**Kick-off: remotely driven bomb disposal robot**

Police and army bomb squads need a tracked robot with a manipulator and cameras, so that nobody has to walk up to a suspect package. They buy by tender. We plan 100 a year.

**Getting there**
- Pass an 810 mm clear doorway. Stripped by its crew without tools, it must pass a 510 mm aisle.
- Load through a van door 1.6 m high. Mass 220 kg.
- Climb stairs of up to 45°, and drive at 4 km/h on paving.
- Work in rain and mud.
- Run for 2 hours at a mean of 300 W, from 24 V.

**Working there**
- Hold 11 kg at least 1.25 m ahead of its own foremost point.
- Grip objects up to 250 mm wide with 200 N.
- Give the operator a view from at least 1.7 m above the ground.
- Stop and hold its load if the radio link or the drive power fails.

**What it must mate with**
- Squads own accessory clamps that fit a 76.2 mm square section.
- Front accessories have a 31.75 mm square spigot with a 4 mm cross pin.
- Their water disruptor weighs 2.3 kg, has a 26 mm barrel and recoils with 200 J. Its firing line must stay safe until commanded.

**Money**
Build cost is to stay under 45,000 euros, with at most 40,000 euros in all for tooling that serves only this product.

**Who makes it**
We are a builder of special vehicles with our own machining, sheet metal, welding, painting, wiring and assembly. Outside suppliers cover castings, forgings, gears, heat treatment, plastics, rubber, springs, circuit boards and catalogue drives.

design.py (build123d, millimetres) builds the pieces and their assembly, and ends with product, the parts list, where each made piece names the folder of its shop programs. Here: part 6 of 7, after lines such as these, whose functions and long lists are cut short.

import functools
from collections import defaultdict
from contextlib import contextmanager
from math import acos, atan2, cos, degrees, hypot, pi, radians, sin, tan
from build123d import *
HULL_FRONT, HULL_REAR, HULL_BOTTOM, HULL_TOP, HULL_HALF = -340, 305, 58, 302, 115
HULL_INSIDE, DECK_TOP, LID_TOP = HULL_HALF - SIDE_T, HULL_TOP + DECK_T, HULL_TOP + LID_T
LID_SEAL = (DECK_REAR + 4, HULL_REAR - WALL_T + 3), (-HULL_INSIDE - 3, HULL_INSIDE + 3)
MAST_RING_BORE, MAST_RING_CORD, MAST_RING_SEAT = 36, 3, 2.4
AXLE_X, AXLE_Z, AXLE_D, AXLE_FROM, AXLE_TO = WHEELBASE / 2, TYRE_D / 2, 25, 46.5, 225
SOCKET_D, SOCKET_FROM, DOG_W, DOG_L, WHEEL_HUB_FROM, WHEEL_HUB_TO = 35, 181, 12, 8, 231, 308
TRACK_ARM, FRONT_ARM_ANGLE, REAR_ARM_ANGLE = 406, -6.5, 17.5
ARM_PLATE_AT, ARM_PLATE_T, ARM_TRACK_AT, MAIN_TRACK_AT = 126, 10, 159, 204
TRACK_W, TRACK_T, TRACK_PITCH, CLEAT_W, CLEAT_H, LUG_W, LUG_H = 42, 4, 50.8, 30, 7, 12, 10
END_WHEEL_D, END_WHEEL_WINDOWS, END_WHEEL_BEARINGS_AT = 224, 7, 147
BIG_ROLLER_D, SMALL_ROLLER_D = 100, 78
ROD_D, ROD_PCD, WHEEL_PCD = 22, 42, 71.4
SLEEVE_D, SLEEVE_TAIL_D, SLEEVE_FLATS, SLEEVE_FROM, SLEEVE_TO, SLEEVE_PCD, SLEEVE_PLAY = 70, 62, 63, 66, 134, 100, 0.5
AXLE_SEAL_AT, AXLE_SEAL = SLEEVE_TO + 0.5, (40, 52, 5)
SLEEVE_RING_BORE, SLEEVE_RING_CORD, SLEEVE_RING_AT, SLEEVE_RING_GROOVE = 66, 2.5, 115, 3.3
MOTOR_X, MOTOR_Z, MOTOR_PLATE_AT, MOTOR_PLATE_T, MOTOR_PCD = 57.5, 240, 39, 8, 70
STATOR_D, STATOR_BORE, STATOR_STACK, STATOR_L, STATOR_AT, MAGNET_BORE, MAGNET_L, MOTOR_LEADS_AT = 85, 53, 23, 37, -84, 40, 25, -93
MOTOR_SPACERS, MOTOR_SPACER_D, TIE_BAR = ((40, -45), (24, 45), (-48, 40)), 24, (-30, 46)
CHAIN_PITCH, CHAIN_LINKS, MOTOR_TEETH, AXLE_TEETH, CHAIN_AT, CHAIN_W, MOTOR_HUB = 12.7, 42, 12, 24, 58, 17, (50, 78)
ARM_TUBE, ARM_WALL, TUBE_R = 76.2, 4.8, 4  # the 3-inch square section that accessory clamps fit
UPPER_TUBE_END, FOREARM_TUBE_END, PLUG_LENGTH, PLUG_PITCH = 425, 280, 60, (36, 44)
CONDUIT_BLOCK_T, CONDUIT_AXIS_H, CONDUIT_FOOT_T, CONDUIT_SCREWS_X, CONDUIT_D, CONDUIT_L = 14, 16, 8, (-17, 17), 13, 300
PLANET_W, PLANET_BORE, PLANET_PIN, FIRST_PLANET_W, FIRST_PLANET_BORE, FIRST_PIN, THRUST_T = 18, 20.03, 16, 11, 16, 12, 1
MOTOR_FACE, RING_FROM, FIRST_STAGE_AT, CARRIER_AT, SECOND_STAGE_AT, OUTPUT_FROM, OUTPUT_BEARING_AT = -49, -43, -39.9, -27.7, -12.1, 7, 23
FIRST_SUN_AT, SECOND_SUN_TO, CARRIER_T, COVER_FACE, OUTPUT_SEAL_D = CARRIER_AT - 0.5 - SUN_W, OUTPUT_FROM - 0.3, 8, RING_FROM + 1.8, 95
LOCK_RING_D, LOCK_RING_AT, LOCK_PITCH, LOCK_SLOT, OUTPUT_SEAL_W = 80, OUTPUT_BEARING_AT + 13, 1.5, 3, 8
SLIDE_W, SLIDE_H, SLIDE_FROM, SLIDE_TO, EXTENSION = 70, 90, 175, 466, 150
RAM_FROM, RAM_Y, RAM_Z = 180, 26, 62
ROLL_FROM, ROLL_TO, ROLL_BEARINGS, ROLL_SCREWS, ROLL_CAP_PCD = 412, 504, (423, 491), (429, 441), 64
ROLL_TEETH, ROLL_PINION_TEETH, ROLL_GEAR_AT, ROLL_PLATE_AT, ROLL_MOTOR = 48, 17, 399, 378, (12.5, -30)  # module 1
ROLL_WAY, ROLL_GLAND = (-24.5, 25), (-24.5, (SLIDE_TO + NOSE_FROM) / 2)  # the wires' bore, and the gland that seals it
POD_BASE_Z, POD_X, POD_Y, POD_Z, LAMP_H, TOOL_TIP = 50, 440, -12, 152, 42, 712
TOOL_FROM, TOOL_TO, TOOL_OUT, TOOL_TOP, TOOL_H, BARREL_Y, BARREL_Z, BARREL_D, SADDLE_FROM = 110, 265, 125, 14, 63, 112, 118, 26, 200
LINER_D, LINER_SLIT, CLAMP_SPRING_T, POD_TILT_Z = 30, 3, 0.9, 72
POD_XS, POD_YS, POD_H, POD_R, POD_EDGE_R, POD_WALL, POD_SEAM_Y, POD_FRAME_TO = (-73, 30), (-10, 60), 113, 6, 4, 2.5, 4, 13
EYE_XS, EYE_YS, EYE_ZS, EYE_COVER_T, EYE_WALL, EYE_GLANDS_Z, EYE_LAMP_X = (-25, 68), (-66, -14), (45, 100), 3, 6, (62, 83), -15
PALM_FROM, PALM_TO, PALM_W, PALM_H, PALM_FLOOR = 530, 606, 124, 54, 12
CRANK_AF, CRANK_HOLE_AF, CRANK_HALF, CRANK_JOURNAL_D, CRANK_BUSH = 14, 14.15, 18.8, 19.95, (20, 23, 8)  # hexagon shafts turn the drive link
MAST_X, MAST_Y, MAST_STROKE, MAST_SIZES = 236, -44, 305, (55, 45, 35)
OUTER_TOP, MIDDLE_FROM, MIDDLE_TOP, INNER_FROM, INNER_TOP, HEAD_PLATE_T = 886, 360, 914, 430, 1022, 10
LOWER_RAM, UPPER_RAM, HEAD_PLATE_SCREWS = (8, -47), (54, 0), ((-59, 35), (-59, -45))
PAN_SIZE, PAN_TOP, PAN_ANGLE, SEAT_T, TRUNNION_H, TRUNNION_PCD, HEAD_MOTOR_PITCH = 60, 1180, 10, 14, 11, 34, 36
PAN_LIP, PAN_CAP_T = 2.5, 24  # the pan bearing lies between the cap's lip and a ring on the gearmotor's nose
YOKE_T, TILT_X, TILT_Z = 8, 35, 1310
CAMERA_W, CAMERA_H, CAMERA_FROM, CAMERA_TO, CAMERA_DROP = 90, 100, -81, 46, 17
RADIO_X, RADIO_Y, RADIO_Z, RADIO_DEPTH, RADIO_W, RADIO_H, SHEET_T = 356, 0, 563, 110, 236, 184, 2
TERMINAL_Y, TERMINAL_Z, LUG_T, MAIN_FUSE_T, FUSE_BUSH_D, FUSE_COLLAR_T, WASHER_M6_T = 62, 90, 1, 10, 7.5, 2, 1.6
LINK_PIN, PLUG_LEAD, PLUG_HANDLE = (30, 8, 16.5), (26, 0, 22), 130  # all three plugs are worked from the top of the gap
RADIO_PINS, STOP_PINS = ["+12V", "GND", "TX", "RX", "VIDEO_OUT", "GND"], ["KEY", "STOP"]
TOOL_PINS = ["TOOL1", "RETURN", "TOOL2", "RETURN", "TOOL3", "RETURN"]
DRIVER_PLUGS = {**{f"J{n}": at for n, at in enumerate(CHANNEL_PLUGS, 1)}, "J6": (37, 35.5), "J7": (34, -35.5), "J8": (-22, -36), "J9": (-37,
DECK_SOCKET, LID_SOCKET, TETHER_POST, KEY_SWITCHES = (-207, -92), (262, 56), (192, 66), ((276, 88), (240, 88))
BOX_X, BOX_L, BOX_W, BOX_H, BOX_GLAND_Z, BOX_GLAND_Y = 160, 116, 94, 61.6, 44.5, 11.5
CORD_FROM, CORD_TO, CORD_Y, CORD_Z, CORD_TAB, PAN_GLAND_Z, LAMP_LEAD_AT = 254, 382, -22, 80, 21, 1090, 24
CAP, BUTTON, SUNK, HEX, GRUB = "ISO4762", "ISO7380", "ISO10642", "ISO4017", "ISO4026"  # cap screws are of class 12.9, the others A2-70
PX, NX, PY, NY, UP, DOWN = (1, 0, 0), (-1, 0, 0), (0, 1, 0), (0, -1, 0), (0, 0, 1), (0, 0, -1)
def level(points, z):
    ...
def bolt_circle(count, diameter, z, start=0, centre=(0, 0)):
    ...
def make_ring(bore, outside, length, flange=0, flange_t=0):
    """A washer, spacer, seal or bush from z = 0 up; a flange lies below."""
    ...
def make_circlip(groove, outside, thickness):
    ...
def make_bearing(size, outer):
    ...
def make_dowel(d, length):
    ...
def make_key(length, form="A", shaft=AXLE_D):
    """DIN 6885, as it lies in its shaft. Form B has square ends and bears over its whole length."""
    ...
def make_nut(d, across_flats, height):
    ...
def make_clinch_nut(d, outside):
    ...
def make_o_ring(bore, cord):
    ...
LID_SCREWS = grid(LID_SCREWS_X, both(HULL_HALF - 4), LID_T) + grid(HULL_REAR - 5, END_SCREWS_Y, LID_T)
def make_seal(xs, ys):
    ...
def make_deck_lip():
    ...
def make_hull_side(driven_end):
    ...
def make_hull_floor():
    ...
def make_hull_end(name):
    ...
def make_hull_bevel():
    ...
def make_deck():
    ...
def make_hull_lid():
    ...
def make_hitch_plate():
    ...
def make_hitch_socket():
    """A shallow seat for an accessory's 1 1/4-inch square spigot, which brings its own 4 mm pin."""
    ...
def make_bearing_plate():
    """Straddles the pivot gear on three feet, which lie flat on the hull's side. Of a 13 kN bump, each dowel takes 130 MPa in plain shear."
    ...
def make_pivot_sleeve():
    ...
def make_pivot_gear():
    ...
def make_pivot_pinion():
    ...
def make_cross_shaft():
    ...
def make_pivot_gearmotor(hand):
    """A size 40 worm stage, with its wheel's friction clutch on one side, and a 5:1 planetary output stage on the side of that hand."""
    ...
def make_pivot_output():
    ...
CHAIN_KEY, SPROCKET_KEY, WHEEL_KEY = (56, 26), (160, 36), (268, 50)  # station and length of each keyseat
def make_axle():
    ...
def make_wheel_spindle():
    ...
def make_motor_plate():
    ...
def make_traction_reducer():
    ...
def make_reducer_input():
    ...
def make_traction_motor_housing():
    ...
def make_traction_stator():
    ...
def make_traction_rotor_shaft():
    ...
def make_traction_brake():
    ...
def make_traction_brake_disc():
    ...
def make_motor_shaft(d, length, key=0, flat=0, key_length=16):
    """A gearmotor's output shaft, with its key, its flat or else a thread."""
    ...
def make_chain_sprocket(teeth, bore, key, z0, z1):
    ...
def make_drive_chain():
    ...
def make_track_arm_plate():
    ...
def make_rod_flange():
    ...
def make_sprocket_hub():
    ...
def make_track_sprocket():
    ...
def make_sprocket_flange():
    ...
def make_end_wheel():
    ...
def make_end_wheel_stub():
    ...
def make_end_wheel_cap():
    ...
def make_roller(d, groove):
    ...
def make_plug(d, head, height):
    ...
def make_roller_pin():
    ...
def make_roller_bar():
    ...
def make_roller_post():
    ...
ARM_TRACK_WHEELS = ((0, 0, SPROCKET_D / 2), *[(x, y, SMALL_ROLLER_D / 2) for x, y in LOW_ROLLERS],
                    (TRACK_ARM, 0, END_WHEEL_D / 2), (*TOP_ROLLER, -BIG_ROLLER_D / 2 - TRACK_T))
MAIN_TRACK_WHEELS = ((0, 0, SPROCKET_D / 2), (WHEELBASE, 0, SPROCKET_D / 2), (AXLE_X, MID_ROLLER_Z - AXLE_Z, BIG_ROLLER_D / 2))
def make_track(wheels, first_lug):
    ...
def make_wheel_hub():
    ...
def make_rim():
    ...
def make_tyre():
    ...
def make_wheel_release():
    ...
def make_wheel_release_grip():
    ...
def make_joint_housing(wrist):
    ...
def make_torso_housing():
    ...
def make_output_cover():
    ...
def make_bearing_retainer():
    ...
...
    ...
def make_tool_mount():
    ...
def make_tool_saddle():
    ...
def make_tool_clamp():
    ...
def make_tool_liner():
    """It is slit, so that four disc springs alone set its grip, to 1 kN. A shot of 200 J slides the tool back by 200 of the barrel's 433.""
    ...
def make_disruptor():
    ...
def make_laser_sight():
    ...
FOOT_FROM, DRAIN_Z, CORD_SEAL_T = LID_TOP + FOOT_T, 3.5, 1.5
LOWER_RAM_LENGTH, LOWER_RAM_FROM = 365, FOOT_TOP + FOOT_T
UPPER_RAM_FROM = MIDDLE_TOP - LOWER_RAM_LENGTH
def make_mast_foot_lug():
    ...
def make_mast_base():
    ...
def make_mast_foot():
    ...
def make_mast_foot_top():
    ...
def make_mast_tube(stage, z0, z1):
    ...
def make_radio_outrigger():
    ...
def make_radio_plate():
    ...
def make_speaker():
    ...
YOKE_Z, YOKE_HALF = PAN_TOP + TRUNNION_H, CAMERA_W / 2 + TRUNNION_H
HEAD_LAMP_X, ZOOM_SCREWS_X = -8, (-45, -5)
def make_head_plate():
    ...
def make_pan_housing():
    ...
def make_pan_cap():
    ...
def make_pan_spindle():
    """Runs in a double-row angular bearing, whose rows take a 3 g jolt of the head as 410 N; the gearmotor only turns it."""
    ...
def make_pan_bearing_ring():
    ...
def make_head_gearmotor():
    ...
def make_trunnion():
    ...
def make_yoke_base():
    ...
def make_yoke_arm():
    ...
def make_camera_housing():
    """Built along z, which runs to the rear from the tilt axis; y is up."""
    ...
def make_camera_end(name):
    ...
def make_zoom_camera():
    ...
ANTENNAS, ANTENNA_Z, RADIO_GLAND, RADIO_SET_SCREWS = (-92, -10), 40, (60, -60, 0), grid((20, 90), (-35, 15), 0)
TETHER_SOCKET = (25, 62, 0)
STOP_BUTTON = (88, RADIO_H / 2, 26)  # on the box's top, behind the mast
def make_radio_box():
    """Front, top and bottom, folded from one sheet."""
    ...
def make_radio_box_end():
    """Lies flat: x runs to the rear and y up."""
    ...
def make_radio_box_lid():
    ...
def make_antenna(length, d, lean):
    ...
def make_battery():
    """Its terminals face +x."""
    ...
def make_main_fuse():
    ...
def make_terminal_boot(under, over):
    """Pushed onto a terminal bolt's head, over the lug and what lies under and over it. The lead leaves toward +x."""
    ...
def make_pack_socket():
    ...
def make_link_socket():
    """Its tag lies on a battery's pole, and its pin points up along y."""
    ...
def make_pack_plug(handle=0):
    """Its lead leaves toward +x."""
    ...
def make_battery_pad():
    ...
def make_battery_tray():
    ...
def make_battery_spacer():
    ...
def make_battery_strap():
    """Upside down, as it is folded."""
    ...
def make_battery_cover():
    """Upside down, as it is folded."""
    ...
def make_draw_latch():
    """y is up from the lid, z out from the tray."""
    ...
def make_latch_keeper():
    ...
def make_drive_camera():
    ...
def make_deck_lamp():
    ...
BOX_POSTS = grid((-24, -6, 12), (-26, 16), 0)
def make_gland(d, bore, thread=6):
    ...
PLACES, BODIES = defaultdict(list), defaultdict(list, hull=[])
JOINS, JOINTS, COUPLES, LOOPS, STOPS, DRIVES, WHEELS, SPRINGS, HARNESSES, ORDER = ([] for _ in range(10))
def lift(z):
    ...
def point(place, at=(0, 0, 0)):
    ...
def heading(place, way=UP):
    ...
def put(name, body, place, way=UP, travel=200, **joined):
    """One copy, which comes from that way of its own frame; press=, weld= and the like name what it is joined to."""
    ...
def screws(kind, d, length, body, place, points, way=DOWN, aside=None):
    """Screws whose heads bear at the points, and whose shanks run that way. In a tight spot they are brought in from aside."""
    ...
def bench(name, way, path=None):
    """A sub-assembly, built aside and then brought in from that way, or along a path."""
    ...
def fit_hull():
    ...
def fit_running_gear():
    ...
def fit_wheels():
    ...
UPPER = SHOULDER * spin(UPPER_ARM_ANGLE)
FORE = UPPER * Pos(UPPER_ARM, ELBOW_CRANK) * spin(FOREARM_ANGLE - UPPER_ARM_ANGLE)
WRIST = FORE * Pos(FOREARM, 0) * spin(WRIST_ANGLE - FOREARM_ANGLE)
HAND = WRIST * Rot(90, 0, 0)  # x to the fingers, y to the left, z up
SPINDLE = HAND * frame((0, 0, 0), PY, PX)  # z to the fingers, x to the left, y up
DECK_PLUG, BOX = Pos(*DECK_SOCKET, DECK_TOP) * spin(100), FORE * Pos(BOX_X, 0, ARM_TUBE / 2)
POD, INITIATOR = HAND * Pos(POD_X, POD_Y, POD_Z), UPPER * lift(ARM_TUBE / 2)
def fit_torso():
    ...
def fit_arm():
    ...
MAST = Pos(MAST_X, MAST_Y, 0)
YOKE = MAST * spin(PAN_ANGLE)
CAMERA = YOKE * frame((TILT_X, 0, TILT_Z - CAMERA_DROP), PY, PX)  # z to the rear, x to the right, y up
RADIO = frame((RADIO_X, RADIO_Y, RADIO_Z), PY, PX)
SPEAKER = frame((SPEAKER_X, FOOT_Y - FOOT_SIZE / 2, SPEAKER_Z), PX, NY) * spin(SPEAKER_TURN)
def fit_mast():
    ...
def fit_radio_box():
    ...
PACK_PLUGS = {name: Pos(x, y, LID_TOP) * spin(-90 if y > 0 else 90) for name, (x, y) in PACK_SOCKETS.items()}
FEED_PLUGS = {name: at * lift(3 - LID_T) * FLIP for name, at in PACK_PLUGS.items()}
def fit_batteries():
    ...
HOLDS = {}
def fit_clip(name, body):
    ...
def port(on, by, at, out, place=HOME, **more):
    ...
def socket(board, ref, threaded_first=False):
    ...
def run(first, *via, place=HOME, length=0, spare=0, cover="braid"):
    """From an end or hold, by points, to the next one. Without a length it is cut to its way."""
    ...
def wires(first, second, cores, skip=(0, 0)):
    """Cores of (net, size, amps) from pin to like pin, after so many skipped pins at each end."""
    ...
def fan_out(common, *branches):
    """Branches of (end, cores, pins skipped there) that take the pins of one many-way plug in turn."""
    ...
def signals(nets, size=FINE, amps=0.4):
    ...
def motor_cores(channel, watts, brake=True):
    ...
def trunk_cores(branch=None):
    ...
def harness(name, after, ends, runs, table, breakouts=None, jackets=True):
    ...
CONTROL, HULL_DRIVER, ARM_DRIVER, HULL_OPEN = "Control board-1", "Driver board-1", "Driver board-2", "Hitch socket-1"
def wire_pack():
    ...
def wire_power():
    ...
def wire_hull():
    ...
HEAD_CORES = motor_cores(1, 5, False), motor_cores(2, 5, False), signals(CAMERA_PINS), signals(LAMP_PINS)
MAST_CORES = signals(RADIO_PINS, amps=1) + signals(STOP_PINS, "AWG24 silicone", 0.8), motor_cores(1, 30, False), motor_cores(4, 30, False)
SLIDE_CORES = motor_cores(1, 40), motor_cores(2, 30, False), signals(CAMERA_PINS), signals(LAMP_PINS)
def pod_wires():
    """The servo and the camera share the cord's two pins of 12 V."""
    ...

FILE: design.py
def wire_arm():
    can_end = lambda name, length, place: port(f"{name} gearmotor-1", "lead", (34 + length, -30, MOTOR_FACE - 30), PX, place)
    in_box = lambda ref, gland, *way: run(ref, *level(way, BOX_GLAND_Z + 1), gland, place=BOX, spare={"J1": -9, "J7": 0}.get(ref, -11 if ref < "J7" else -4), cover=None)
    harness("Arm", HOLDS["elbow"]["by"], {"deck": port("Bulkhead socket-1", "M23 19", (15, 0, 27), PX, DECK_PLUG, drawn="Arm plug-1", fitted_in_place=True),
                                         "J7": socket(ARM_DRIVER, "J7", True), "motor": can_end("Shoulder", 135, UPPER),
                                         "tool": port("Initiator socket-1", "M8 3", (INITIATOR_FROM - 4, *INITIATOR_SOCKET), NX, INITIATOR,
                                                      row=UP, exit=heading(UPPER, PY), after="@initiator case")},
            [run("deck", (-205, -45, 335), (-190, 5, 335), (-190, 18, 350), (-194, -15, 360), "torso", length=195, cover="grey sleeve"),
             run("torso", (-202, -33, 403), (-211, -34, 412), "turret", spare=1, cover="grey sleeve"),
             run("turret", (-276, -76, 466), (-284, -122, 492), (-262, -122, 535), (-256, -76, 552), "shoulder", length=CONDUIT_L, cover="grey conduit 10"),
             run("shoulder", (117, 25, 52), (135, 32, 47), (160, 21, 45), (185, 11, 44), "upper arm", place=UPPER, spare=-16),
             run("shoulder", (113, 24, 56), (122, 34, 66), (131, 25, 77), "tool", place=UPPER, spare=-12),
             run("upper arm", (300, 14, 45), (336, 4, 45), "elbow", place=UPPER, spare=-10),
             run("upper arm", (255, -5, 45), (265, -45, 36), (258, -48, -30), (225, -35, -76), "motor", place=UPPER),
             run("elbow", (358, -85, 50), (425, -100, 70), (475, -20, 92), (465, 90, 92), "box in", place=UPPER, length=430, cover="conduit 8.5"),
             in_box("J7", "box in", (24, -28), (-20, -4))],
            fan_out("deck", ("J7", trunk_cores()), ("motor", motor_cores(3, 120)), ("tool", signals(TOOL_PINS[:3]))))
    harness("Initiator box", "@initiator case", {"inlet": port("Initiator socket-1", "solder", (INITIATOR_FROM + 8, *INITIATOR_SOCKET), PX, INITIATOR, pitch=2),
                                                 "board": socket("Outlet board-1", "J1")},
            [run("inlet", (200, -26, 32), (240, -32, 28), (272, -14, 32), "board", place=INITIATOR, length=160, cover=None)], wires("inlet", "board", signals(TOOL_PINS[:3])))
    posts = {f"post {k}": port(f"Outlet post-{k}", "solder", (x, y, BOX_H - 8), DOWN, BOX) for k, (x, y, _) in enumerate(BOX_POSTS, 1)}
    harness("Tool outlets", HOLDS["wrist"]["by"], {"J6": socket(ARM_DRIVER, "J6"), **posts},
            [run("J6", (40, 26, 36), (42, 0, 30), (x + 16, -0.5 * y, 26), (x, 0.7 * y, 32), post, place=BOX, cover=None) for post, (x, y, _) in zip(posts, BOX_POSTS)],
            fan_out("J6", *((post, signals([net])) for post, net in zip(posts, TOOL_PINS))))
    harness("Elbow", HOLDS["elbow"]["by"], {"J5": socket(ARM_DRIVER, "J5", True), "motor": can_end("Elbow", 115, FORE)},
            [in_box("J5", "box motor", (16, 26), (26, 12)),
             run("box motor", (270, 20, 82), (282, 52, 50), (255, 50, -35), (205, -15, -76), "motor", place=FORE, spare=-13)], wires("J5", "motor", motor_cores(5, 100)))
    ends = {ref: socket(ARM_DRIVER, ref, True) for ref in ("J1", "J2", "J3", "J4", "J8", "J9")}
    harness("Wrist", HOLDS["wrist"]["by"], {**ends, "motor": can_end("Wrist", 100, WRIST), "cord": port("Rear cord end-1", "push-pull 18", (CORD_FROM - 10, CORD_Y, CORD_Z + 15), UP, HAND),
                                           "ram": port("Extension actuator-1", "lead", (RAM_FROM + 24, RAM_Y, RAM_Z + 17), UP, HAND)},
            [*(in_box(ref, "box out", (x + 3, 0.7 * y), (max(x + 20, 15), -BOX_GLAND_Y + 0.1 * y)) for ref, (x, y) in DRIVER_PLUGS.items() if ref in ends),
             run("box out", (310, -8, 100), (385, 8, 108), (440, 40, 85), "wrist", place=FORE, length=300),
             run("wrist", (195, 62, 32), (215, 58, 90), (228, 30, 150), (241, -10, 160), "cord", place=HAND),
             run("wrist", (192, 64, 34), (200, 62, 85), (203, 42, 108), "ram", place=HAND),
             run("wrist", (192, 62, 36), (180, 48, 84), (160, -10, 90), (175, -65, 65), (165, -79, 32), "motor", place=HAND)],
            fan_out("cord", *zip(("J1", "J2", "J8", "J9"), SLIDE_CORES)) + wires("J3", "motor", motor_cores(3, 70)) + wires("J4", "ram", motor_cores(4, 40, False)))
    harness("Slide", "Front cord end-1", {"cord": port("Front cord end-1", "push-pull 18", (CORD_TO + 10, CORD_Y - 15, CORD_Z), NY, HAND, fitted_in_place=True),
                                          "roll": port("Roll gearmotor-1", "lead", (ROLL_PLATE_AT - 125, *ROLL_MOTOR), NX, HAND),
                                          "ring": port("Slip ring-1", "lead", (ROLL_PLATE_AT - 28, 0, 0), NX, HAND),
                                          "servo": port("Tilt servo-1", "JST PH 3", (-15, POD_FRAME_TO + 20, 50), NX, POD, row=UP, fitted_in_place=True),
                                          "camera": port("Camera module-1", "JST PH 4", (16, EYE_Y, EYE_GLANDS_Z[0]), NX, POD, fitted_in_place=True),
                                          "lamp": port("Spot lamp-1", "JST PH 2", (EYE_LAMP_X + 8, EYE_Y, EYE_ZS[1] + LAMP_H), NX, POD, fitted_in_place=True)},
            [run("cord", (398, -100, 82), (438, -92, 92), (468, -54, 108), (475, -29, 94), "roll gland", place=HAND, spare=-10, cover="shrink"),
             run("roll gland", (472, -24.5, 29), (452, *ROLL_WAY), (400, *ROLL_WAY), "fork", place=HAND, spare=3, cover=None),
             run("fork", (312, -18, 18), (312, -2, 2), "ring", place=HAND, cover=None), run("fork", (232, -15, 10), (217, 0, -15), (232, 12, -30), "roll", place=HAND, cover=None),
             run("cord", (390, -104, 95), (392, -116, 138), (394, -80, 172), "servo gland", place=HAND, spare=-6),
             run("servo gland", (-46, 12, 26), (-40, 30, 44), "servo", place=POD, spare=-10, cover=None),
             run("cord", (384, -102, 92), (352, -104, 130), (328, -76, 180), (345, -54, 210), "eye gland", place=HAND, spare=-6),
             run("eye gland", "camera", spare=2, cover=None),
             run("eye gland", (-8, EYE_Y, 65), (-3, EYE_Y, 72), (-8, EYE_Y, 80), "eye lamp gland", place=POD, spare=-24, cover=None),
             run("eye lamp gland", (-62, EYE_Y, 96), (-60, EYE_Y, 124), (-36, EYE_Y, 140), "lamp", place=POD, spare=-12)],
            fan_out("cord", *zip(("roll", "ring"), SLIDE_CORES)) + pod_wires(),
            {"fork": {"at": point(HAND, (342, -22, 24)), "along": heading(HAND, PX)}})
    # The gripper motor's lead comes 35 out of the spindle's tail, and is plugged into the slip ring before that is pushed home.
    slack = [bolt_circle(1, across, ROLL_BEARINGS[0] + station, 90 * k)[0] for k, (station, across) in enumerate(((-10, 8), (-2, 12), (6, 14), (11, 18), (15, 18), (19, 14)))]
    harness("Gripper", "@palm", {"a": port("Slip ring rotor-1", "CLIK-Mate 5", (ROLL_PLATE_AT + 20, 0, 0), PX, HAND),
                                 "b": port("Gripper gearmotor-1", "lead", (PALM_FROM - 79, 0, 0), NX, HAND, pitch=1.2)},
            [run("a", *slack, "b", place=SPINDLE, length=96, cover=None)], wires("a", "b", SLIDE_CORES[1]), jackets=False)


def wire_mast():
    inside = lambda by, at, out: port("Radio set-1", by, at, out, RADIO)
    harness("Mast", HOLDS["radio box"]["by"], {"lid": port("Bulkhead socket-2", "M23 19", (*LID_SOCKET, LID_TOP + 72), UP, drawn="Mast plug-1"),
                                              "radio": {**inside("JST XH 10", (60, 5, 48), UP), "row": heading(RADIO, PX), "fitted_in_place": True},
                                              "stop": port("Stop button-1", "solder", (STOP_BUTTON[0], STOP_BUTTON[1] - 20, STOP_BUTTON[2]), NY, RADIO, pitch=6),
                                              "speaker": port("Speaker-1", "lead", (0, 32, 0), DOWN, SPEAKER),
                                              "lower": port("Lower mast actuator-1", "lead", (LOWER_RAM[0] - 17, LOWER_RAM[1], LOWER_RAM_FROM + 24), NX, MAST),
                                              "upper": port("Upper mast actuator-1", "lead", (UPPER_RAM[0], 83, UPPER_RAM_FROM + 24), PY, MAST)},
            [run("lid", (260, 54, 415), (251, 6, 438), "mast foot", spare=-4),
             run("mast foot", (258, 15, 505), (300, 55, 508), "radio gland", spare=-15), run("radio gland", (60, -58, 60), (60, -28, 88), (60, 2, 72), "radio", place=RADIO, spare=-10, cover=None),
             run("radio gland", (66, -58, 55), (88, -30, 68), (90, 30, 62), (88, 48, 34), "stop", place=RADIO, spare=-8, cover=None),
             run("mast foot", (232, 0, 500), (175, -5, 492), (158, -65, 472), "speaker"), run("mast foot", (238, -2, 515), (198, -15, 530), (190, -70, 530), (205, -90, 530), "lower"),
             run("mast foot", (262, 20, 520), (335, 78, 560), (351, 84, 605), "radio box", spare=-8),
             run("radio box", (345, 88, 700), (305, 105, 715), (290, 112, 630), (290, 85, 578), "upper", length=320)],
            fan_out("lid", ("radio", MAST_CORES[0][:6]), ("stop", MAST_CORES[0][6:]), *zip(("lower", "upper"), MAST_CORES[1:]))
            + wires("speaker", "radio", signals(["SPEAKER_A", "SPEAKER_B", "MIC", "MIC_SCREEN"]), (0, len(RADIO_PINS))))
    harness("Tether", "Tether socket-1", {"a": port("Tether socket-1", "lead", (*TETHER_SOCKET[:2], 12), UP, RADIO), "b": inside("JST XH 2", (20, -20, 48), UP)},
            [run("a", (25, 52, 55), (22, 18, 80), (20, -12, 72), "b", place=RADIO, cover=None)], wires("a", "b", signals(["TETHER_A", "TETHER_B"])))
    for name, x, y, way in (("Data", ANTENNAS[0], -10, [(-88, 30, 34), (-50, -6, 22)]), ("Video", ANTENNAS[1], 15, [(-16, 60, 38), (-42, 40, 30), (-32, 17, 21)])):
        ends = {"antenna": port(f"{name} antenna-1", "lead", (x, RADIO_H / 2 - 10, ANTENNA_Z), NY, RADIO), "radio": inside("SMA", (8, y, 20), NX)}
        harness(f"{name} antenna", "Radio set-1", ends, [run("antenna", *way, "radio", place=RADIO, cover=None)], [])
        HARNESSES[-1]["cables"] = [{"kind": "coax", "d": 2.5, "from": "antenna", "to": "radio"}]
    harness("Head", "@mast", {"cord": port("Mast cord end-1", "lead", (0, 0, INNER_TOP + 15), UP, MAST, pitch=1),
                                         "pan": port("Pan gearmotor-1", "JST PH 5", (0, 0, PAN_TOP - PAN_CAP_T - 56), DOWN, MAST),
                                         "tilt": port("Head gearmotor-1", "M8 5", (TILT_X, -YOKE_HALF - SEAT_T - 30, TILT_Z - 21), DOWN, YOKE, fitted_in_place=True),
                                         "camera": port("Zoom camera-1", "JST PH 5", (0, 0, 15), UP, CAMERA, fitted_in_place=True),
                                         "lamp": port("Spot lamp-2", "JST PH 2", (0, CAMERA_H / 2 + LAMP_H, HEAD_LAMP_X - 8), UP, CAMERA, fitted_in_place=True)},
            [run("cord", (14, 6, 1052), (12, 20, 1060), (-12, 20, 1066), (-19, 2, 1072), (-6, 2, 1082), "pan", place=MAST, length=125, cover=None),
             run("cord", (1, -4, 1068), (0, -12, 1087), "pan gland", place=MAST, spare=-7, cover=None),
             run("pan gland", (-20, -90, 1095), (-80, -75, 1125), (-75, -35, 1170), (-10, -52, 1184), "yoke", place=MAST, length=340, cover="conduit 8.5"),
             run("yoke", (68, -62, 1188), (62, -92, 1208), (38, -100, 1235), "tilt", place=YOKE),
             run("yoke", (100, -42, 1188), (160, -18, 1230), (150, -2, 1288), "camera gland", place=YOKE, length=320),
             run("camera gland", (8, -8, 30), (4, -24, 27), (-8, -14, 27), "camera", place=CAMERA, length=70, cover=None),
             run("camera gland", (8, 4, 29), (26, 18, 26), (4, 38, LAMP_LEAD_AT), (0, 70, LAMP_LEAD_AT), (0, 90, 8), "lamp", place=CAMERA, length=158, cover=None)],
            fan_out("cord", *zip(("pan", "tilt", "camera", "lamp"), HEAD_CORES)))


YELLOW_LINE = [{"d": 4, "finish": "yellow plastic", "through": [
    ["upper arm", point(UPPER, (218, -43, ARM_TUBE / 2 + 98)), heading(UPPER, NY)], ["upper arm", [-210, -148, 790]], ["upper arm", [-260, -135, 895]],
    *(["forearm", list(p)] for p in ((-400, -128, 925), (-515, -105, 948), (-645, -100, 945), (-735, -135, 890), (-760, -180, 815), (-730, -185, 770),
                                     (-650, -150, 815), (-615, -130, 915), (-690, -120, 980))),
    ["wrist", point(HAND, (76, BARREL_Y, BARREL_Z)), heading(HAND, PX)]]},
    {"d": 4, "finish": "yellow plastic", "through": [["forearm", list(p)] for p in (
        (-560, -42, 906), (-610, -110, 905), (-675, -125, 810), (-665, -110, 745), (-615, -100, 700), (-590, -90, 770), (-578, -66, 825))]}]


fit_hull()
fit_running_gear()
fit_torso()
with bench("lid", UP):
    put("Lid seal", "hull", lift(HULL_TOP), DOWN, glue=put("Hull lid", "hull", lift(HULL_TOP)))
    put("Bulkhead socket", "hull", Pos(*LID_SOCKET, LID_TOP))
    for spot in KEY_SWITCHES:  # one for the robot, one for its tool outlets
        put("Key switch", "hull", Pos(*spot, LID_TOP))
    fit_clip("lid clip", "hull")
    for pole, seat in PACK_PLUGS.items():
        feed = put(f"{pole} socket", "hull", seat)
        put(f"{pole} feed plug", "hull", FEED_PLUGS[pole], travel=20, press=feed)  # pushed on last, with the lid held over the hull
screws(BUTTON, 4, 16, "hull", lift(HULL_TOP), LID_SCREWS)
put("Mast plug", "hull", Pos(*LID_SOCKET, LID_TOP))
put("Tether post", "hull", Pos(*TETHER_POST, LID_TOP))
fit_arm()
fit_mast()
fit_radio_box()
fit_batteries()
fit_wheels()
wire_pack()
wire_power()
wire_hull()
wire_arm()
wire_mast()


# ---------------------------------------------------------------- The product

ALUMINIUM, HARD_ALUMINIUM, SHEET_ALUMINIUM, ACETAL = "aluminium 6061-T6", "aluminium 7075-T6", "aluminium 5052-H32", "acetal (POM)"
STAINLESS, STAINLESS_BAR, ALLOY, GEAR_STEEL = "stainless steel 304", "stainless steel 303", "alloy steel 42CrMo4", "case-hardening steel 16MnCr5"
GREY = "#8d918f paint"
SOFT_OR_BEARING = {"rubber": "rubber", "foam": "EPDM foam", "bronze": "phosphor bronze"}
# Watts are what a motor draws at its rated load. The motors run at 3,000 rpm, the gripper's at 5,500.
TRACTION_MOTOR = "frameless brushless motor kit 85 x 23, 24 V 600 W, 2.3 N m lasting and 7.3 peak, with Hall sensors and thermistor"
TRACTION_REDUCER = "two-stage planetary reducer 20:1, size 90, short type with hollow input, 60 N m lasting and 110 peak"
TRACTION_BRAKE = "flat spring-applied brake 24 V 10 W, 5 N m"
PIVOT_DRIVE = ("self-locking worm and planetary gear motor 24 V 200 W 1200:1, 180 N m, hexagon bore 22, "  # gives 47 W, or 24%
               "with a slip clutch on its size 40 worm wheel, a size 90 output stage, and multi-turn absolute encoder on the output")
TORSO_DRIVE = "planetary gear motor 24 V 60 W 72:1, 7 N m, with spring brake and multi-turn absolute encoder"
SHOULDER_DRIVE = "right-angle planetary gear motor 24 V 120 W 108:1, 25 N m, with spring brake and multi-turn absolute encoder"
ELBOW_DRIVE = "right-angle planetary gear motor 24 V 100 W 80:1, 15 N m, with spring brake and multi-turn absolute encoder"
WRIST_DRIVE = "right-angle planetary gear motor 24 V 70 W 72:1, 9 N m, with spring brake and multi-turn absolute encoder"
EXTENSION_DRIVE = "self-locking linear actuator 24 V 40 W 500 N, stroke 150, with potentiometer and limit switches"
ROLL_DRIVE = "planetary gear motor 24 V 40 W 133:1, 10 N m, with spring brake and multi-turn absolute encoder"
GRIP_DRIVE = "spindle gear motor 24 V 30 W 84:1, with M10 lead screw, thrust bearing and multi-turn absolute encoder"
MAST_DRIVE = "self-locking linear actuator 24 V 30 W 200 N, stroke 305, with potentiometer and limit switches"
HEAD_DRIVE = "gear motor 24 V 5 W 600:1, 3 N m, with absolute encoder"
TELESCOPE_CORD = "coiled cord 8 thick, 16 cores AWG24 and a 75 ohm coax, coil 30 across, 130 to 400 long, with moulded socket ends"
MAST_CORD = "coiled cord 5.5 thick, 15 thin-wall FEP cores AWG26 of 0.8 and a 75 ohm micro coax, coil 21 across, 680 to 1500 long, with moulded ends and a socket in its foot"
TILT_SERVO = "serial bus servo 12 V 5 W, 1.5 N m lasting and 2.5 peak, with absolute encoder"
BATTERY_PLUG = "sealed touch-proof angled battery plug, one pole of 150 A"
SLIP_RING = "capsule slip ring, 6 ways of 2 A"
WHEEL_CLAMP = "quick-release toggle clamp with long M10 stud and red grip"
SPOT_LAMP, DECK_LAMP = "sealed LED spot lamp 24 V 6 W", "sealed LED flood lamp 24 V 6 W"
REAMED_TOGETHER = {
    "Tube plug": ("Upper arm tube", "Forearm tube", "Bracket spacer", "Elbow bracket", "Wrist bracket"),
    "Arm joint housing": ("Upper arm tube", "Forearm tube"),
    "Output carrier": ("Carrier cheek", "Torso neck", "Shoulder bracket", "Elbow bracket", "Wrist bracket"),
    "Torso plate": ("Shoulder bracket",),
    "Hull floor": ("Left hull side", "Right hull side"),
    "Bearing plate": ("Left hull side", "Right hull side"),
    "Pivot sleeve": ("Track arm plate",),
}


def threads(part):
    ends = lambda h: {"from": list(h["at"]), "to": list(Vector(h["at"]) + Vector(h["way"]) * h["length"])}
    return {"threads": [{"male": "male" in h, "d": h["tap"], "pitch": h["pitch"], **ends(h)} for h in part.holes if "tap" in h]} if part else {}


def made(folder, material, finish=None, threaded=None):
    return {"folder": folder, "material": material, "finish": finish or material, **threads(threaded)}


def bought(name, grams, finish="steel", threaded=None):
    material = next(({"material": full} for word, full in SOFT_OR_BEARING.items() if word in finish), {})
    return {"bought": name, "grams": grams, "finish": finish, **material, **({"material": "spring steel", "flexible": True} if "DIN 471" in name else {}), **threads(threaded)}


def from_the_hull_out(joints, body="hull"):
    return [k for j in joints if j["on"] == body for k in (j, *from_the_hull_out(joints, j["moves"]))]


if __name__ == "__main__":
    assembly = Compound(children=[
        *[place * make_clinch_nut(3, 6.3) for place in PLACES["Clinch nut M3"]],  # Clinch nut M3
        *[place * make_clinch_nut(4, 7.9) for place in PLACES["Clinch nut M4"]],  # Clinch nut M4
        *[place * make_bearing("32005", False) for place in PLACES["Bearing 32005 inner"]],  # Bearing 32005 inner
        *[place * make_bearing("32005", True) for place in PLACES["Bearing 32005 outer"]],  # Bearing 32005 outer
        *[place * make_bearing("6004", False) for place in PLACES["Bearing 6004 inner"]],  # Bearing 6004 inner
        *[place * make_bearing("6004", True) for place in PLACES["Bearing 6004 outer"]],  # Bearing 6004 outer
        *[place * make_bearing("6002", False) for place in PLACES["Bearing 6002 inner"]],  # Bearing 6002 inner
        *[place * make_bearing("6002", True) for place in PLACES["Bearing 6002 outer"]],  # Bearing 6002 outer
        *[place * make_bearing("3202", False) for place in PLACES["Bearing 3202 inner"]],  # Bearing 3202 inner
        *[place * make_bearing("3202", True) for place in PLACES["Bearing 3202 outer"]],  # Bearing 3202 outer
        *[place * make_bearing("6808", False) for place in PLACES["Bearing 6808 inner"]],  # Bearing 6808 inner
        *[place * make_bearing("6808", True) for place in PLACES["Bearing 6808 outer"]],  # Bearing 6808 outer
        *[place * make_bearing("RB7013", False) for place in PLACES["Bearing RB7013 inner"]],  # Bearing RB7013 inner
        *[place * make_bearing("RB7013", True) for place in PLACES["Bearing RB7013 outer"]],  # Bearing RB7013 outer
        *[place * make_seal(*LID_SEAL) for place in PLACES["Lid seal"]],  # Lid seal
        *[place * make_o_ring(MAST_RING_BORE, MAST_RING_CORD) for place in PLACES["Mast O-ring"]],  # Mast O-ring
        *[place * make_deck_lip() for place in PLACES["Deck lip"]],  # Deck lip
        *[place * make_hull_side(1) for place in PLACES["Left hull side"]],  # Left hull side
        *[place * make_hull_side(-1) for place in PLACES["Right hull side"]],  # Right hull side
        *[place * make_hull_floor() for place in PLACES["Hull floor"]],  # Hull floor
        *[place * make_dowel(5, 20) for place in PLACES["Hull dowel"]],  # Hull dowel
        *[place * make_hull_end("Hull front") for place in PLACES["Hull front"]],  # Hull front
        *[place * make_hull_end("Hull rear") for place in PLACES["Hull rear"]],  # Hull rear
        *[place * make_hull_bevel() for place in PLACES["Hull bevel"]],  # Hull bevel
        *[place * make_deck() for place in PLACES["Deck"]],  # Deck
        *[place * make_hull_lid() for place in PLACES["Hull lid"]],  # Hull lid
        *[place * make_hitch_plate() for place in PLACES["Hitch plate"]],  # Hitch plate
        *[place * make_hitch_socket() for place in PLACES["Hitch socket"]],  # Hitch socket
        *[place * make_ring(SLEEVE_D, SLEEVE_D + 8, 11, 90, 3) for place in PLACES["Sleeve bush"]],  # Sleeve bush
        *[place * make_ring(SLEEVE_TAIL_D, SLEEVE_TAIL_D + 8, 10, 80, 1.5) for place in PLACES["Sleeve tail bush"]],  # Sleeve tail bush
        *[place * make_ring(20, 24, 15, 30, 1.5) for place in PLACES["Cross shaft bush"]],  # Cross shaft bush
        *[place * make_circlip(59, 70, 2) for place in PLACES["Sleeve circlip"]],  # Sleeve circlip

        *[place * make_o_ring(SLEEVE_RING_BORE, SLEEVE_RING_CORD) for place in PLACES["Sleeve O-ring"]],  # Sleeve O-ring
        *[place * make_dowel(8, 45) for place in PLACES["Plate dowel"]],  # Plate dowel
        *[place * make_ring(9, MOTOR_SPACER_D, HULL_INSIDE - MOTOR_PLATE_AT - MOTOR_PLATE_T) for place in PLACES["Motor spacer"]],  # Motor spacer
        *[place * make_bearing_plate() for place in PLACES["Bearing plate"]],  # Bearing plate
        *[place * make_pivot_sleeve() for place in PLACES["Pivot sleeve"]],  # Pivot sleeve
        *[place * make_pivot_gear() for place in PLACES["Pivot gear"]],  # Pivot gear
        *[place * make_pivot_pinion() for place in PLACES["Pivot pinion"]],  # Pivot pinion
        *[place * make_cross_shaft() for place in PLACES["Cross shaft"]],  # Cross shaft
        *[place * make_pivot_gearmotor(-1) for place in PLACES["Pivot gearmotor"]],  # Pivot gearmotor
        *[place * make_pivot_gearmotor(1) for place in PLACES["Pivot gearmotor, other hand"]],  # Pivot gearmotor, other hand
        *[place * make_pivot_output() for place in PLACES["Pivot gearmotor output"]],  # Pivot gearmotor output
        *[place * make_axle() for place in PLACES["Axle"]],  # Axle
        *[place * make_ring(*AXLE_SEAL) for place in PLACES["Axle seal"]],  # Axle seal
        *[place * make_key(18, "B") for place in PLACES["Short key"]],  # Short key
        *[place * make_key(SPROCKET_KEY[1], "A", SOCKET_D) for place in PLACES["Sprocket key"]],  # Sprocket key
        *[place * make_key(WHEEL_KEY[1]) for place in PLACES["Long key"]],  # Long key
        *[place * make_circlip(33, 42, 1.5) for place in PLACES["Axle circlip"]],  # Axle circlip
        *[place * make_ring(25.2, 32, SLEEVE_TO - SLEEVE_FROM - 30) for place in PLACES["Axle bearing spacer"]],  # Axle bearing spacer
        *[place * make_ring(25.2, 32, 20) for place in PLACES["Axle end spacer"]],  # Axle end spacer
        *[place * make_ring(11, 34, 3) for place in PLACES["Axle washer"]],  # Axle washer
        *[place * make_ring(9, 28, 3) for place in PLACES["Slot washer"]],  # Slot washer
        *[place * make_motor_plate() for place in PLACES["Motor plate"]],  # Motor plate
        *[place * make_traction_reducer() for place in PLACES["Traction reducer"]],  # Traction reducer
        *[place * make_motor_shaft(19, MOTOR_HUB[1] - MOTOR_PLATE_AT, 6, 0, 25) for place in PLACES["Traction reducer shaft"]],  # Traction reducer shaft
        *[place * make_reducer_input() for place in PLACES["Traction reducer input"]],  # Traction reducer input
        *[place * make_traction_motor_housing() for place in PLACES["Traction motor housing"]],  # Traction motor housing
        *[place * make_traction_stator() for place in PLACES["Traction stator"]],  # Traction stator
        *[place * make_ring(MAGNET_BORE, STATOR_BORE - 1, MAGNET_L) for place in PLACES["Traction rotor"]],  # Traction rotor
        *[place * make_traction_rotor_shaft() for place in PLACES["Traction rotor shaft"]],  # Traction rotor shaft
        *[place * make_traction_brake() for place in PLACES["Traction brake"]],  # Traction brake
        *[place * make_traction_brake_disc() for place in PLACES["Traction brake disc"]],  # Traction brake disc
        *[place * make_chain_sprocket(AXLE_TEETH, AXLE_D, 8, 46, 66) for place in PLACES["Axle chain sprocket"]],  # Axle chain sprocket
        *[place * make_chain_sprocket(MOTOR_TEETH, 19, 6, *MOTOR_HUB) for place in PLACES["Motor chain sprocket"]],  # Motor chain sprocket
        *[place * make_drive_chain() for place in PLACES["Drive chain"]],  # Drive chain
        *[place * make_track_arm_plate() for place in PLACES["Track arm plate"]],  # Track arm plate
        *[place * make_ring(ROD_D - 6, ROD_D, 2 * ARM_PLATE_AT - 4) for place in PLACES["Cross rod"]],  # Cross rod
        *[place * make_rod_flange() for place in PLACES["Rod flange"]],  # Rod flange
        *[place * make_sprocket_hub() for place in PLACES["Sprocket hub"]],  # Sprocket hub
        *[place * make_track_sprocket() for place in PLACES["Track sprocket"]],  # Track sprocket
        *[place * make_sprocket_flange() for place in PLACES["Sprocket flange"]],  # Sprocket flange
        *[place * make_end_wheel() for place in PLACES["End wheel"]],  # End wheel
        *[place * make_end_wheel_stub() for place in PLACES["End wheel stub"]],  # End wheel stub
        *[place * make_ring(20.2, 25, END_WHEEL_BEARINGS_AT - ARM_PLATE_AT - ARM_PLATE_T) for place in PLACES["End wheel spacer"]],  # End wheel spacer
        *[place * make_ring(8.4, 24, 2) for place in PLACES["Stub washer"]],  # Stub washer
        *[place * make_end_wheel_cap() for place in PLACES["End wheel cap"]],  # End wheel cap
        *[place * make_roller(BIG_ROLLER_D, CLEAT_W + 2) for place in PLACES["Large roller"]],  # Large roller
        *[place * make_roller(SMALL_ROLLER_D, LUG_W + 12) for place in PLACES["Small roller"]],  # Small roller
        *[place * make_ring(16, 20, 23.5, 24, 1.5) for place in PLACES["Roller bush"]],  # Roller bush
        *[place * make_plug(28.1, 38, 4) for place in PLACES["Roller plug"]],  # Roller plug
        *[place * make_roller_pin() for place in PLACES["Roller pin"]],  # Roller pin
        *[place * make_roller_post() for place in PLACES["Roller post"]],  # Roller post
        *[place * make_roller_bar() for place in PLACES["Roller bar"]],  # Roller bar
        *[place * make_track(ARM_TRACK_WHEELS, 180) for place in PLACES["Arm track"]],  # Arm track
        *[place * make_track(MAIN_TRACK_WHEELS, 180 - FRONT_ARM_ANGLE) for place in PLACES["Main track"]],  # Main track
        *[place * make_wheel_hub() for place in PLACES["Wheel hub"]],  # Wheel hub
        *[place * make_wheel_spindle() for place in PLACES["Wheel spindle"]],  # Wheel spindle
        *[place * make_rim() for place in PLACES["Rim"]],  # Rim
        *[place * make_tyre() for place in PLACES["Tyre"]],  # Tyre
        *[place * make_wheel_release() for place in PLACES["Wheel release"]],  # Wheel release
        *[place * make_wheel_release_grip() for place in PLACES["Wheel release grip"]],  # Wheel release grip
        *[place * make_joint_housing(False) for place in PLACES["Arm joint housing"]],  # Arm joint housing
        *[place * make_joint_housing(True) for place in PLACES["Wrist joint housing"]],  # Wrist joint housing
        *[place * make_torso_housing() for place in PLACES["Torso housing"]],  # Torso housing
        *[place * make_output_cover() for place in PLACES["Output cover"]],  # Output cover
        *[place * make_ring(LOCK_RING_D, OUTPUT_SEAL_D, OUTPUT_SEAL_W) for place in PLACES["Output seal"]],  # Output seal
        *[place * make_bearing_lock_ring() for place in PLACES["Bearing lock ring"]],  # Bearing lock ring
        *[place * make_bearing_retainer() for place in PLACES["Bearing retainer"]],  # Bearing retainer
        *[place * make_output_carrier() for place in PLACES["Output carrier"]],  # Output carrier
        *[place * make_carrier_cheek() for place in PLACES["Carrier cheek"]],  # Carrier cheek
        *[place * make_dowel(PLANET_PIN, 36) for place in PLACES["Planet pin"]],  # Planet pin
        *[place * make_dowel(FIRST_PIN, 20) for place in PLACES["First planet pin"]],  # First planet pin
        *[place * make_ring(FIRST_PIN + 0.04, FIRST_PLANET_BORE + 0.03, 10) for place in PLACES["Needle bearing"]],  # Needle bearing
        *[place * make_ring(PLANET_PIN, PLANET_BORE - 0.04, 17) for place in PLACES["Needle cage"]],  # Needle cage
        *[place * make_ring(PLANET_PIN + 0.1, 29, THRUST_T) for place in PLACES["Thrust washer"]],  # Thrust washer
        *[place * make_ring(FIRST_PIN + 0.1, 26, THRUST_T) for place in PLACES["First thrust washer"]],  # First thrust washer
        *[place * make_wear_plate() for place in PLACES["Wear plate"]],  # Wear plate
        *[place * make_first_carrier() for place in PLACES["First carrier"]],  # First carrier
        *[place * make_dowel(5, 16) for place in PLACES["Ring dowel"]],  # Ring dowel
        *[place * make_dowel(8, 20) for place in PLACES["Joint dowel"]],  # Joint dowel
        *[place * make_ring_gear() for place in PLACES["Ring gear"]],  # Ring gear
        *[place * make_planet_gear(PLANET_W, PLANET_BORE) for place in PLACES["Planet gear"]],  # Planet gear
        *[place * make_planet_gear(FIRST_PLANET_W, FIRST_PLANET_BORE) for place in PLACES["First planet gear"]],  # First planet gear
        *[place * make_first_sun_gear() for place in PLACES["First sun gear"]],  # First sun gear
        *[place * make_second_sun_gear() for place in PLACES["Second sun gear"]],  # Second sun gear
        *[place * make_ring(16, 20, 16) for place in PLACES["Sun bush"]],  # Sun bush
        *[place * make_motor_cover() for place in PLACES["Motor cover"]],  # Motor cover
        *[place * make_joint_gearmotor(56, 135) for place in PLACES["Shoulder gearmotor"]],  # Shoulder gearmotor
        *[place * make_motor_shaft(11.97, 20.5, 4) for place in PLACES["Shoulder gearmotor shaft"]],  # Shoulder gearmotor shaft
        *[place * make_joint_gearmotor(52, 115) for place in PLACES["Elbow gearmotor"]],  # Elbow gearmotor
        *[place * make_motor_shaft(11.97, 20.5, 4) for place in PLACES["Elbow gearmotor shaft"]],  # Elbow gearmotor shaft
        *[place * make_joint_gearmotor(48, 100) for place in PLACES["Wrist gearmotor"]],  # Wrist gearmotor
        *[place * make_motor_shaft(11.97, 20.5, 4) for place in PLACES["Wrist gearmotor shaft"]],  # Wrist gearmotor shaft
        *[place * make_joint_gearmotor(62, 0) for place in PLACES["Torso gearmotor"]],  # Torso gearmotor
        *[place * make_motor_shaft(11.97, 20.5, 4) for place in PLACES["Torso gearmotor shaft"]],  # Torso gearmotor shaft
        *[place * make_output_cap() for place in PLACES["Output cap"]],  # Output cap
        *[place * make_plug(20.1, 24, 2) for place in PLACES["Grease plug"]],  # Grease plug
        *[place * make_torso_neck() for place in PLACES["Torso neck"]],  # Torso neck
        *[place * make_torso_plate() for place in PLACES["Torso plate"]],  # Torso plate
        *[place * make_shoulder_bracket() for place in PLACES["Shoulder bracket"]],  # Shoulder bracket
        *[place * make_conduit_block() for place in PLACES["Conduit block"]],  # Conduit block
        *[place * make_gland(16, CONDUIT_D, CONDUIT_BLOCK_T + 1) for place in PLACES["Shoulder conduit fitting"]],  # Shoulder conduit fitting
        *[place * make_elbow_bracket() for place in PLACES["Elbow bracket"]],  # Elbow bracket
        *[place * make_wrist_bracket() for place in PLACES["Wrist bracket"]],  # Wrist bracket
        *[place * make_bracket_spacer() for place in PLACES["Bracket spacer"]],  # Bracket spacer
        *[place * make_tube_plug() for place in PLACES["Tube plug"]],  # Tube plug
        *[place * make_arm_tube("Upper arm tube", UPPER_TUBE_END) for place in PLACES["Upper arm tube"]],  # Upper arm tube
        *[place * make_arm_tube("Forearm tube", FOREARM_TUBE_END) for place in PLACES["Forearm tube"]],  # Forearm tube
        *[place * make_arm_rest() for place in PLACES["Arm rest"]],  # Arm rest
        *[place * make_initiator_case() for place in PLACES["Initiator case"]],  # Initiator case
        *[place * make_initiator_lid() for place in PLACES["Initiator lid"]],  # Initiator lid
        *[place * make_initiator_socket() for place in PLACES["Initiator socket"]],  # Initiator socket
        *[place * make_outlet_board() for place in PLACES["Outlet board"]],  # Outlet board
        *[place * make_nut(4, 7, 3.2) for place in PLACES["Binding post nut"]],  # Binding post nut
        *[place * make_binding_post(7) for place in PLACES["Red binding post"]],  # Red binding post
        *[place * make_binding_post(7) for place in PLACES["Black binding post"]],  # Black binding post
        *[place * make_accessory_clamp_bar() for place in PLACES["Accessory clamp bar"]],  # Accessory clamp bar
        *[place * make_telescope_body() for place in PLACES["Telescope body"]],  # Telescope body
        *[place * make_telescope_slide() for place in PLACES["Telescope slide"]],  # Telescope slide
        *[place * make_collar(MAST_SIZES[0], MAST_SIZES[0]) for place in PLACES["Lower mast collar"]],  # Lower mast collar
        *[place * make_collar(MAST_SIZES[1], MAST_SIZES[1], True) for place in PLACES["Upper mast collar"]],  # Upper mast collar
        *[place * make_telescope_guide() for place in PLACES["Telescope guide"]],  # Telescope guide
        *[place * make_ring(3.2, 7, 0.5) for place in PLACES["Washer M3"]],  # Washer M3
        *[place * make_guide(MAST_SIZES[0], MAST_SIZES[0]) for place in PLACES["Lower mast guide"]],  # Lower mast guide
        *[place * make_guide(MAST_SIZES[1], MAST_SIZES[1]) for place in PLACES["Upper mast guide"]],  # Upper mast guide
        *[place * make_slider(SLIDE_W, SLIDE_H) for place in PLACES["Telescope slider"]],  # Telescope slider
        *[place * make_slider(MAST_SIZES[1], MAST_SIZES[1]) for place in PLACES["Lower mast slider"]],  # Lower mast slider
        *[place * make_slider(MAST_SIZES[2], MAST_SIZES[2]) for place in PLACES["Upper mast slider"]],  # Upper mast slider
        *[place * make_actuator(270, EXTENSION) for place in PLACES["Extension actuator"]],  # Extension actuator
        *[place * make_actuator_rod(270, EXTENSION, SLIDE_TO - RAM_FROM) for place in PLACES["Extension actuator rod"]],  # Extension actuator rod
        *[place * make_actuator_bracket() for place in PLACES["Actuator bracket"]],  # Actuator bracket
        *[place * make_roll_housing() for place in PLACES["Roll housing"]],  # Roll housing
        *[place * make_ring(47.5, 51.9, ROLL_BEARINGS[1] - ROLL_BEARINGS[0] - 7) for place in PLACES["Roll bearing spacer"]],  # Roll bearing spacer
        *[place * make_telescope_nose() for place in PLACES["Telescope nose"]],  # Telescope nose
        *[place * make_ring(43, 50, 4) for place in PLACES["Roll seal"]],  # Roll seal
        *[place * make_roll_spindle() for place in PLACES["Roll spindle"]],  # Roll spindle
        *[place * make_nut(20, 30, 10) for place in PLACES["Spindle nut"]],  # Spindle nut
        *[place * make_roll_gear() for place in PLACES["Roll gear"]],  # Roll gear
        *[place * make_roll_pinion() for place in PLACES["Roll pinion"]],  # Roll pinion
        *[place * make_ring(12, 14, 8) for place in PLACES["Roll pinion bush"]],  # Roll pinion bush
        *[place * make_roll_motor_plate() for place in PLACES["Roll motor plate"]],  # Roll motor plate
        *[place * make_ring(4.3, 8, ROLL_FROM - ROLL_PLATE_AT - 6) for place in PLACES["Roll motor post"]],  # Roll motor post
        *[place * make_planetary_gearmotor(36, 125, 8, 28) for place in PLACES["Roll gearmotor"]],  # Roll gearmotor
        *[place * make_motor_shaft(8, 41, 0, 22) for place in PLACES["Roll gearmotor shaft"]],  # Roll gearmotor shaft
        *[place * make_planetary_gearmotor(32, 82, 10, 26) for place in PLACES["Gripper gearmotor"]],  # Gripper gearmotor
        *[place * make_motor_shaft(10, 72) for place in PLACES["Gripper lead screw"]],  # Gripper lead screw
        *[place * make_slip_ring() for place in PLACES["Slip ring"]],  # Slip ring
        *[place * make_slip_ring_rotor() for place in PLACES["Slip ring rotor"]],  # Slip ring rotor
        *[place * make_palm() for place in PLACES["Palm"]],  # Palm
        *[place * make_ring(*CRANK_BUSH) for place in PLACES["Crank bush"]],  # Crank bush
        *[place * make_palm_cover() for place in PLACES["Palm cover"]],  # Palm cover
        *[place * make_gripper_nut() for place in PLACES["Gripper nut"]],  # Gripper nut
        *[place * make_dowel(6, 36) for place in PLACES["Nut pin"]],  # Nut pin
        *[place * make_finger_crank() for place in PLACES["Finger crank"]],  # Finger crank
        *[place * make_crank_shaft() for place in PLACES["Crank shaft"]],  # Crank shaft
        *[place * make_crank_journal() for place in PLACES["Crank journal"]],  # Crank journal
        *[place * make_ring(6.4, 18, 1.6) for place in PLACES["Link washer"]],  # Link washer
        *[place * make_link(True) for place in PLACES["Drive link"]],  # Drive link
        *[place * make_link(False) for place in PLACES["Guide link"]],  # Guide link
        *[place * make_link_screw() for place in PLACES["Link screw"]],  # Link screw
        *[place * make_finger() for place in PLACES["Finger"]],  # Finger
        *[place * make_arm_camera_bracket() for place in PLACES["Arm camera bracket"]],  # Arm camera bracket
        *[place * make_arm_camera_post() for place in PLACES["Arm camera post"]],  # Arm camera post
        *[place * make_tilt_frame() for place in PLACES["Tilt frame"]],  # Tilt frame
        *[place * make_tilt_cover() for place in PLACES["Tilt cover"]],  # Tilt cover
        *[place * make_tilt_servo() for place in PLACES["Tilt servo"]],  # Tilt servo
        *[place * make_motor_shaft(8, 16, 0, 15.1) for place in PLACES["Tilt servo shaft"]],  # Tilt servo shaft
        *[place * make_arm_camera_trunnion() for place in PLACES["Arm camera trunnion"]],  # Arm camera trunnion
        *[place * make_tilt_bearing_ring() for place in PLACES["Tilt bearing ring"]],  # Tilt bearing ring
        *[place * make_arm_camera_case() for place in PLACES["Arm camera case"]],  # Arm camera case
        *[place * make_arm_camera_cover() for place in PLACES["Arm camera cover"]],  # Arm camera cover
        *[place * make_ring(0, 29.5, 2) for place in PLACES["Arm camera window"]],  # Arm camera window
        *[place * make_camera_module() for place in PLACES["Camera module"]],  # Camera module
        *[place * make_spot_lamp() for place in PLACES["Spot lamp"]],  # Spot lamp
        *[place * make_lamp_lens(44, 3) for place in PLACES["Spot lamp lens"]],  # Spot lamp lens
        *[place * make_ring(48.8, 54, 24) for place in PLACES["Lamp hood"]],  # Lamp hood
        *[place * make_tool_mount() for place in PLACES["Tool mount"]],  # Tool mount
        *[place * make_tool_saddle() for place in PLACES["Tool saddle"]],  # Tool saddle
        *[place * make_tool_clamp() for place in PLACES["Tool clamp"]],  # Tool clamp
        *[place * make_tool_liner() for place in PLACES["Tool liner"]],  # Tool liner
        *[place * make_ring(6.2, 15, CLAMP_SPRING_T) for place in PLACES["Clamp washer"]],  # Clamp washer
        *[place * make_disruptor() for place in PLACES["Disruptor"]],  # Disruptor
        *[place * make_ring(0, BARREL_D, 6) for place in PLACES["Disruptor cap"]],  # Disruptor cap
        *[place * make_laser_sight() for place in PLACES["Laser sight"]],  # Laser sight
        *[place * make_ring(5.3, 10, 1) for place in PLACES["Washer M5"]],  # Washer M5
        *[place * make_ring(6.4, 12, WASHER_M6_T) for place in PLACES["Washer M6"]],  # Washer M6
        *[place * make_nut(8, 13, 6.8) for place in PLACES["Nut M8"]],  # Nut M8
        *[place * make_mast_base() for place in PLACES["Mast base"]],  # Mast base
        *[place * make_mast_foot() for place in PLACES["Mast foot"]],  # Mast foot
        *[place * make_mast_foot_lug() for place in PLACES["Mast foot lug"]],  # Mast foot lug
        *[place * make_mast_foot_top() for place in PLACES["Mast foot top"]],  # Mast foot top
        *[place * make_mast_tube(0, FOOT_FROM, OUTER_TOP) for place in PLACES["Outer mast tube"]],  # Outer mast tube
        *[place * make_mast_tube(1, MIDDLE_FROM, MIDDLE_TOP) for place in PLACES["Middle mast tube"]],  # Middle mast tube
        *[place * make_mast_tube(2, INNER_FROM, INNER_TOP) for place in PLACES["Inner mast tube"]],  # Inner mast tube
        *[place * make_actuator(LOWER_RAM_LENGTH, MAST_STROKE) for place in PLACES["Lower mast actuator"]],  # Lower mast actuator
        *[place * make_actuator_rod(LOWER_RAM_LENGTH, MAST_STROKE, MIDDLE_TOP - LOWER_RAM_FROM) for place in PLACES["Lower mast actuator rod"]],  # Lower mast actuator rod
        *[place * make_actuator(LOWER_RAM_LENGTH, MAST_STROKE, True) for place in PLACES["Upper mast actuator"]],  # Upper mast actuator
        *[place * make_actuator_rod(LOWER_RAM_LENGTH, MAST_STROKE, INNER_TOP - UPPER_RAM_FROM) for place in PLACES["Upper mast actuator rod"]],  # Upper mast actuator rod
        *[place * make_nut(20, 27, 6) for place in PLACES["Actuator lock nut"]],  # Actuator lock nut
        *[place * make_radio_outrigger() for place in PLACES["Radio outrigger"]],  # Radio outrigger
        *[place * make_radio_plate() for place in PLACES["Radio plate"]],  # Radio plate
        *[place * make_speaker() for place in PLACES["Speaker"]],  # Speaker
        *[place * make_head_plate() for place in PLACES["Head plate"]],  # Head plate
        *[place * make_pan_housing() for place in PLACES["Pan housing"]],  # Pan housing
        *[place * make_plug(20.6, 46, 8) for place in PLACES["Pan housing plug"]],  # Pan housing plug
        *[place * make_pan_cap() for place in PLACES["Pan cap"]],  # Pan cap
        *[place * make_head_gearmotor() for place in PLACES["Head gearmotor"]],  # Head gearmotor
        *[place * make_motor_shaft(8, 24, 0, 12) for place in PLACES["Head gearmotor shaft"]],  # Head gearmotor shaft
        *[place * make_trunnion() for place in PLACES["Trunnion"]],  # Trunnion
        *[place * make_pan_spindle() for place in PLACES["Pan spindle"]],  # Pan spindle
        *[place * make_circlip(14.3, 19, 1) for place in PLACES["Pan circlip"]],  # Pan circlip
        *[place * make_pan_bearing_ring() for place in PLACES["Pan bearing ring"]],  # Pan bearing ring
        *[place * make_head_gearmotor() for place in PLACES["Pan gearmotor"]],  # Pan gearmotor
        *[place * make_motor_shaft(8, PAN_CAP_T + 10, 0, 12) for place in PLACES["Pan gearmotor shaft"]],  # Pan gearmotor shaft
        *[place * make_yoke_base() for place in PLACES["Yoke base"]],  # Yoke base
        *[place * make_yoke_arm() for place in PLACES["Yoke arm"]],  # Yoke arm
        *[place * make_camera_housing() for place in PLACES["Camera housing"]],  # Camera housing
        *[place * make_camera_end("Camera front") for place in PLACES["Camera front"]],  # Camera front
        *[place * make_camera_end("Camera back") for place in PLACES["Camera back"]],  # Camera back
        *[place * make_ring(0, 62, 3) for place in PLACES["Camera window"]],  # Camera window
        *[place * make_zoom_camera() for place in PLACES["Zoom camera"]],  # Zoom camera
        *[place * make_radio_box() for place in PLACES["Radio box"]],  # Radio box
        *[place * make_radio_box_end() for place in PLACES["Radio box end"]],  # Radio box end
        *[place * make_radio_box_lid() for place in PLACES["Radio box lid"]],  # Radio box lid
        *[place * make_antenna(590, 15, 5.5) for place in PLACES["Data antenna"]],  # Data antenna
        *[place * make_antenna(155, 9, 0) for place in PLACES["Video antenna"]],  # Video antenna
        *[place * make_nut(12, 18, 6) for place in PLACES["Bulkhead nut"]],  # Bulkhead nut
        *[place * make_battery() for place in PLACES["Battery"]],  # Battery
        *[place * make_main_fuse() for place in PLACES["Main fuse"]],  # Main fuse
        *[place * make_ring(6.2, FUSE_BUSH_D, MAIN_FUSE_T, 16, FUSE_COLLAR_T) for place in PLACES["Fuse bush"]],  # Fuse bush
        *[place * make_terminal_boot(MAIN_FUSE_T, FUSE_COLLAR_T + WASHER_M6_T) for place in PLACES["Fuse boot"]],  # Fuse boot
        *[place * make_terminal_boot(0, 0) for place in PLACES["Terminal boot"]],  # Terminal boot
        *[place * make_pack_socket() for place in PLACES["Plus socket"]],  # Plus socket
        *[place * make_pack_plug(PLUG_HANDLE) for place in PLACES["Plus plug"]],  # Plus plug
        *[place * make_pack_plug() for place in PLACES["Plus feed plug"]],  # Plus feed plug
        *[place * make_pack_socket() for place in PLACES["Minus socket"]],  # Minus socket
        *[place * make_pack_plug(PLUG_HANDLE) for place in PLACES["Minus plug"]],  # Minus plug
        *[place * make_pack_plug() for place in PLACES["Minus feed plug"]],  # Minus feed plug
        *[place * make_link_socket() for place in PLACES["Link socket"]],  # Link socket
        *[place * make_pack_plug() for place in PLACES["Link plug"]],  # Link plug
        *[place * make_battery_tray() for place in PLACES["Battery tray"]],  # Battery tray
        *[place * make_battery_spacer() for place in PLACES["Battery spacer"]],  # Battery spacer
        *[place * make_battery_pad() for place in PLACES["Battery pad"]],  # Battery pad
        *[place * make_battery_strap() for place in PLACES["Battery strap"]],  # Battery strap
        *[place * make_battery_cover() for place in PLACES["Battery cover"]],  # Battery cover
        *[place * make_draw_latch() for place in PLACES["Draw latch"]],  # Draw latch
        *[place * make_latch_keeper() for place in PLACES["Latch keeper"]],  # Latch keeper
        *[place * make_drive_camera() for place in PLACES["Drive camera"]],  # Drive camera
        *[place * make_deck_lamp() for place in PLACES["Deck lamp"]],  # Deck lamp
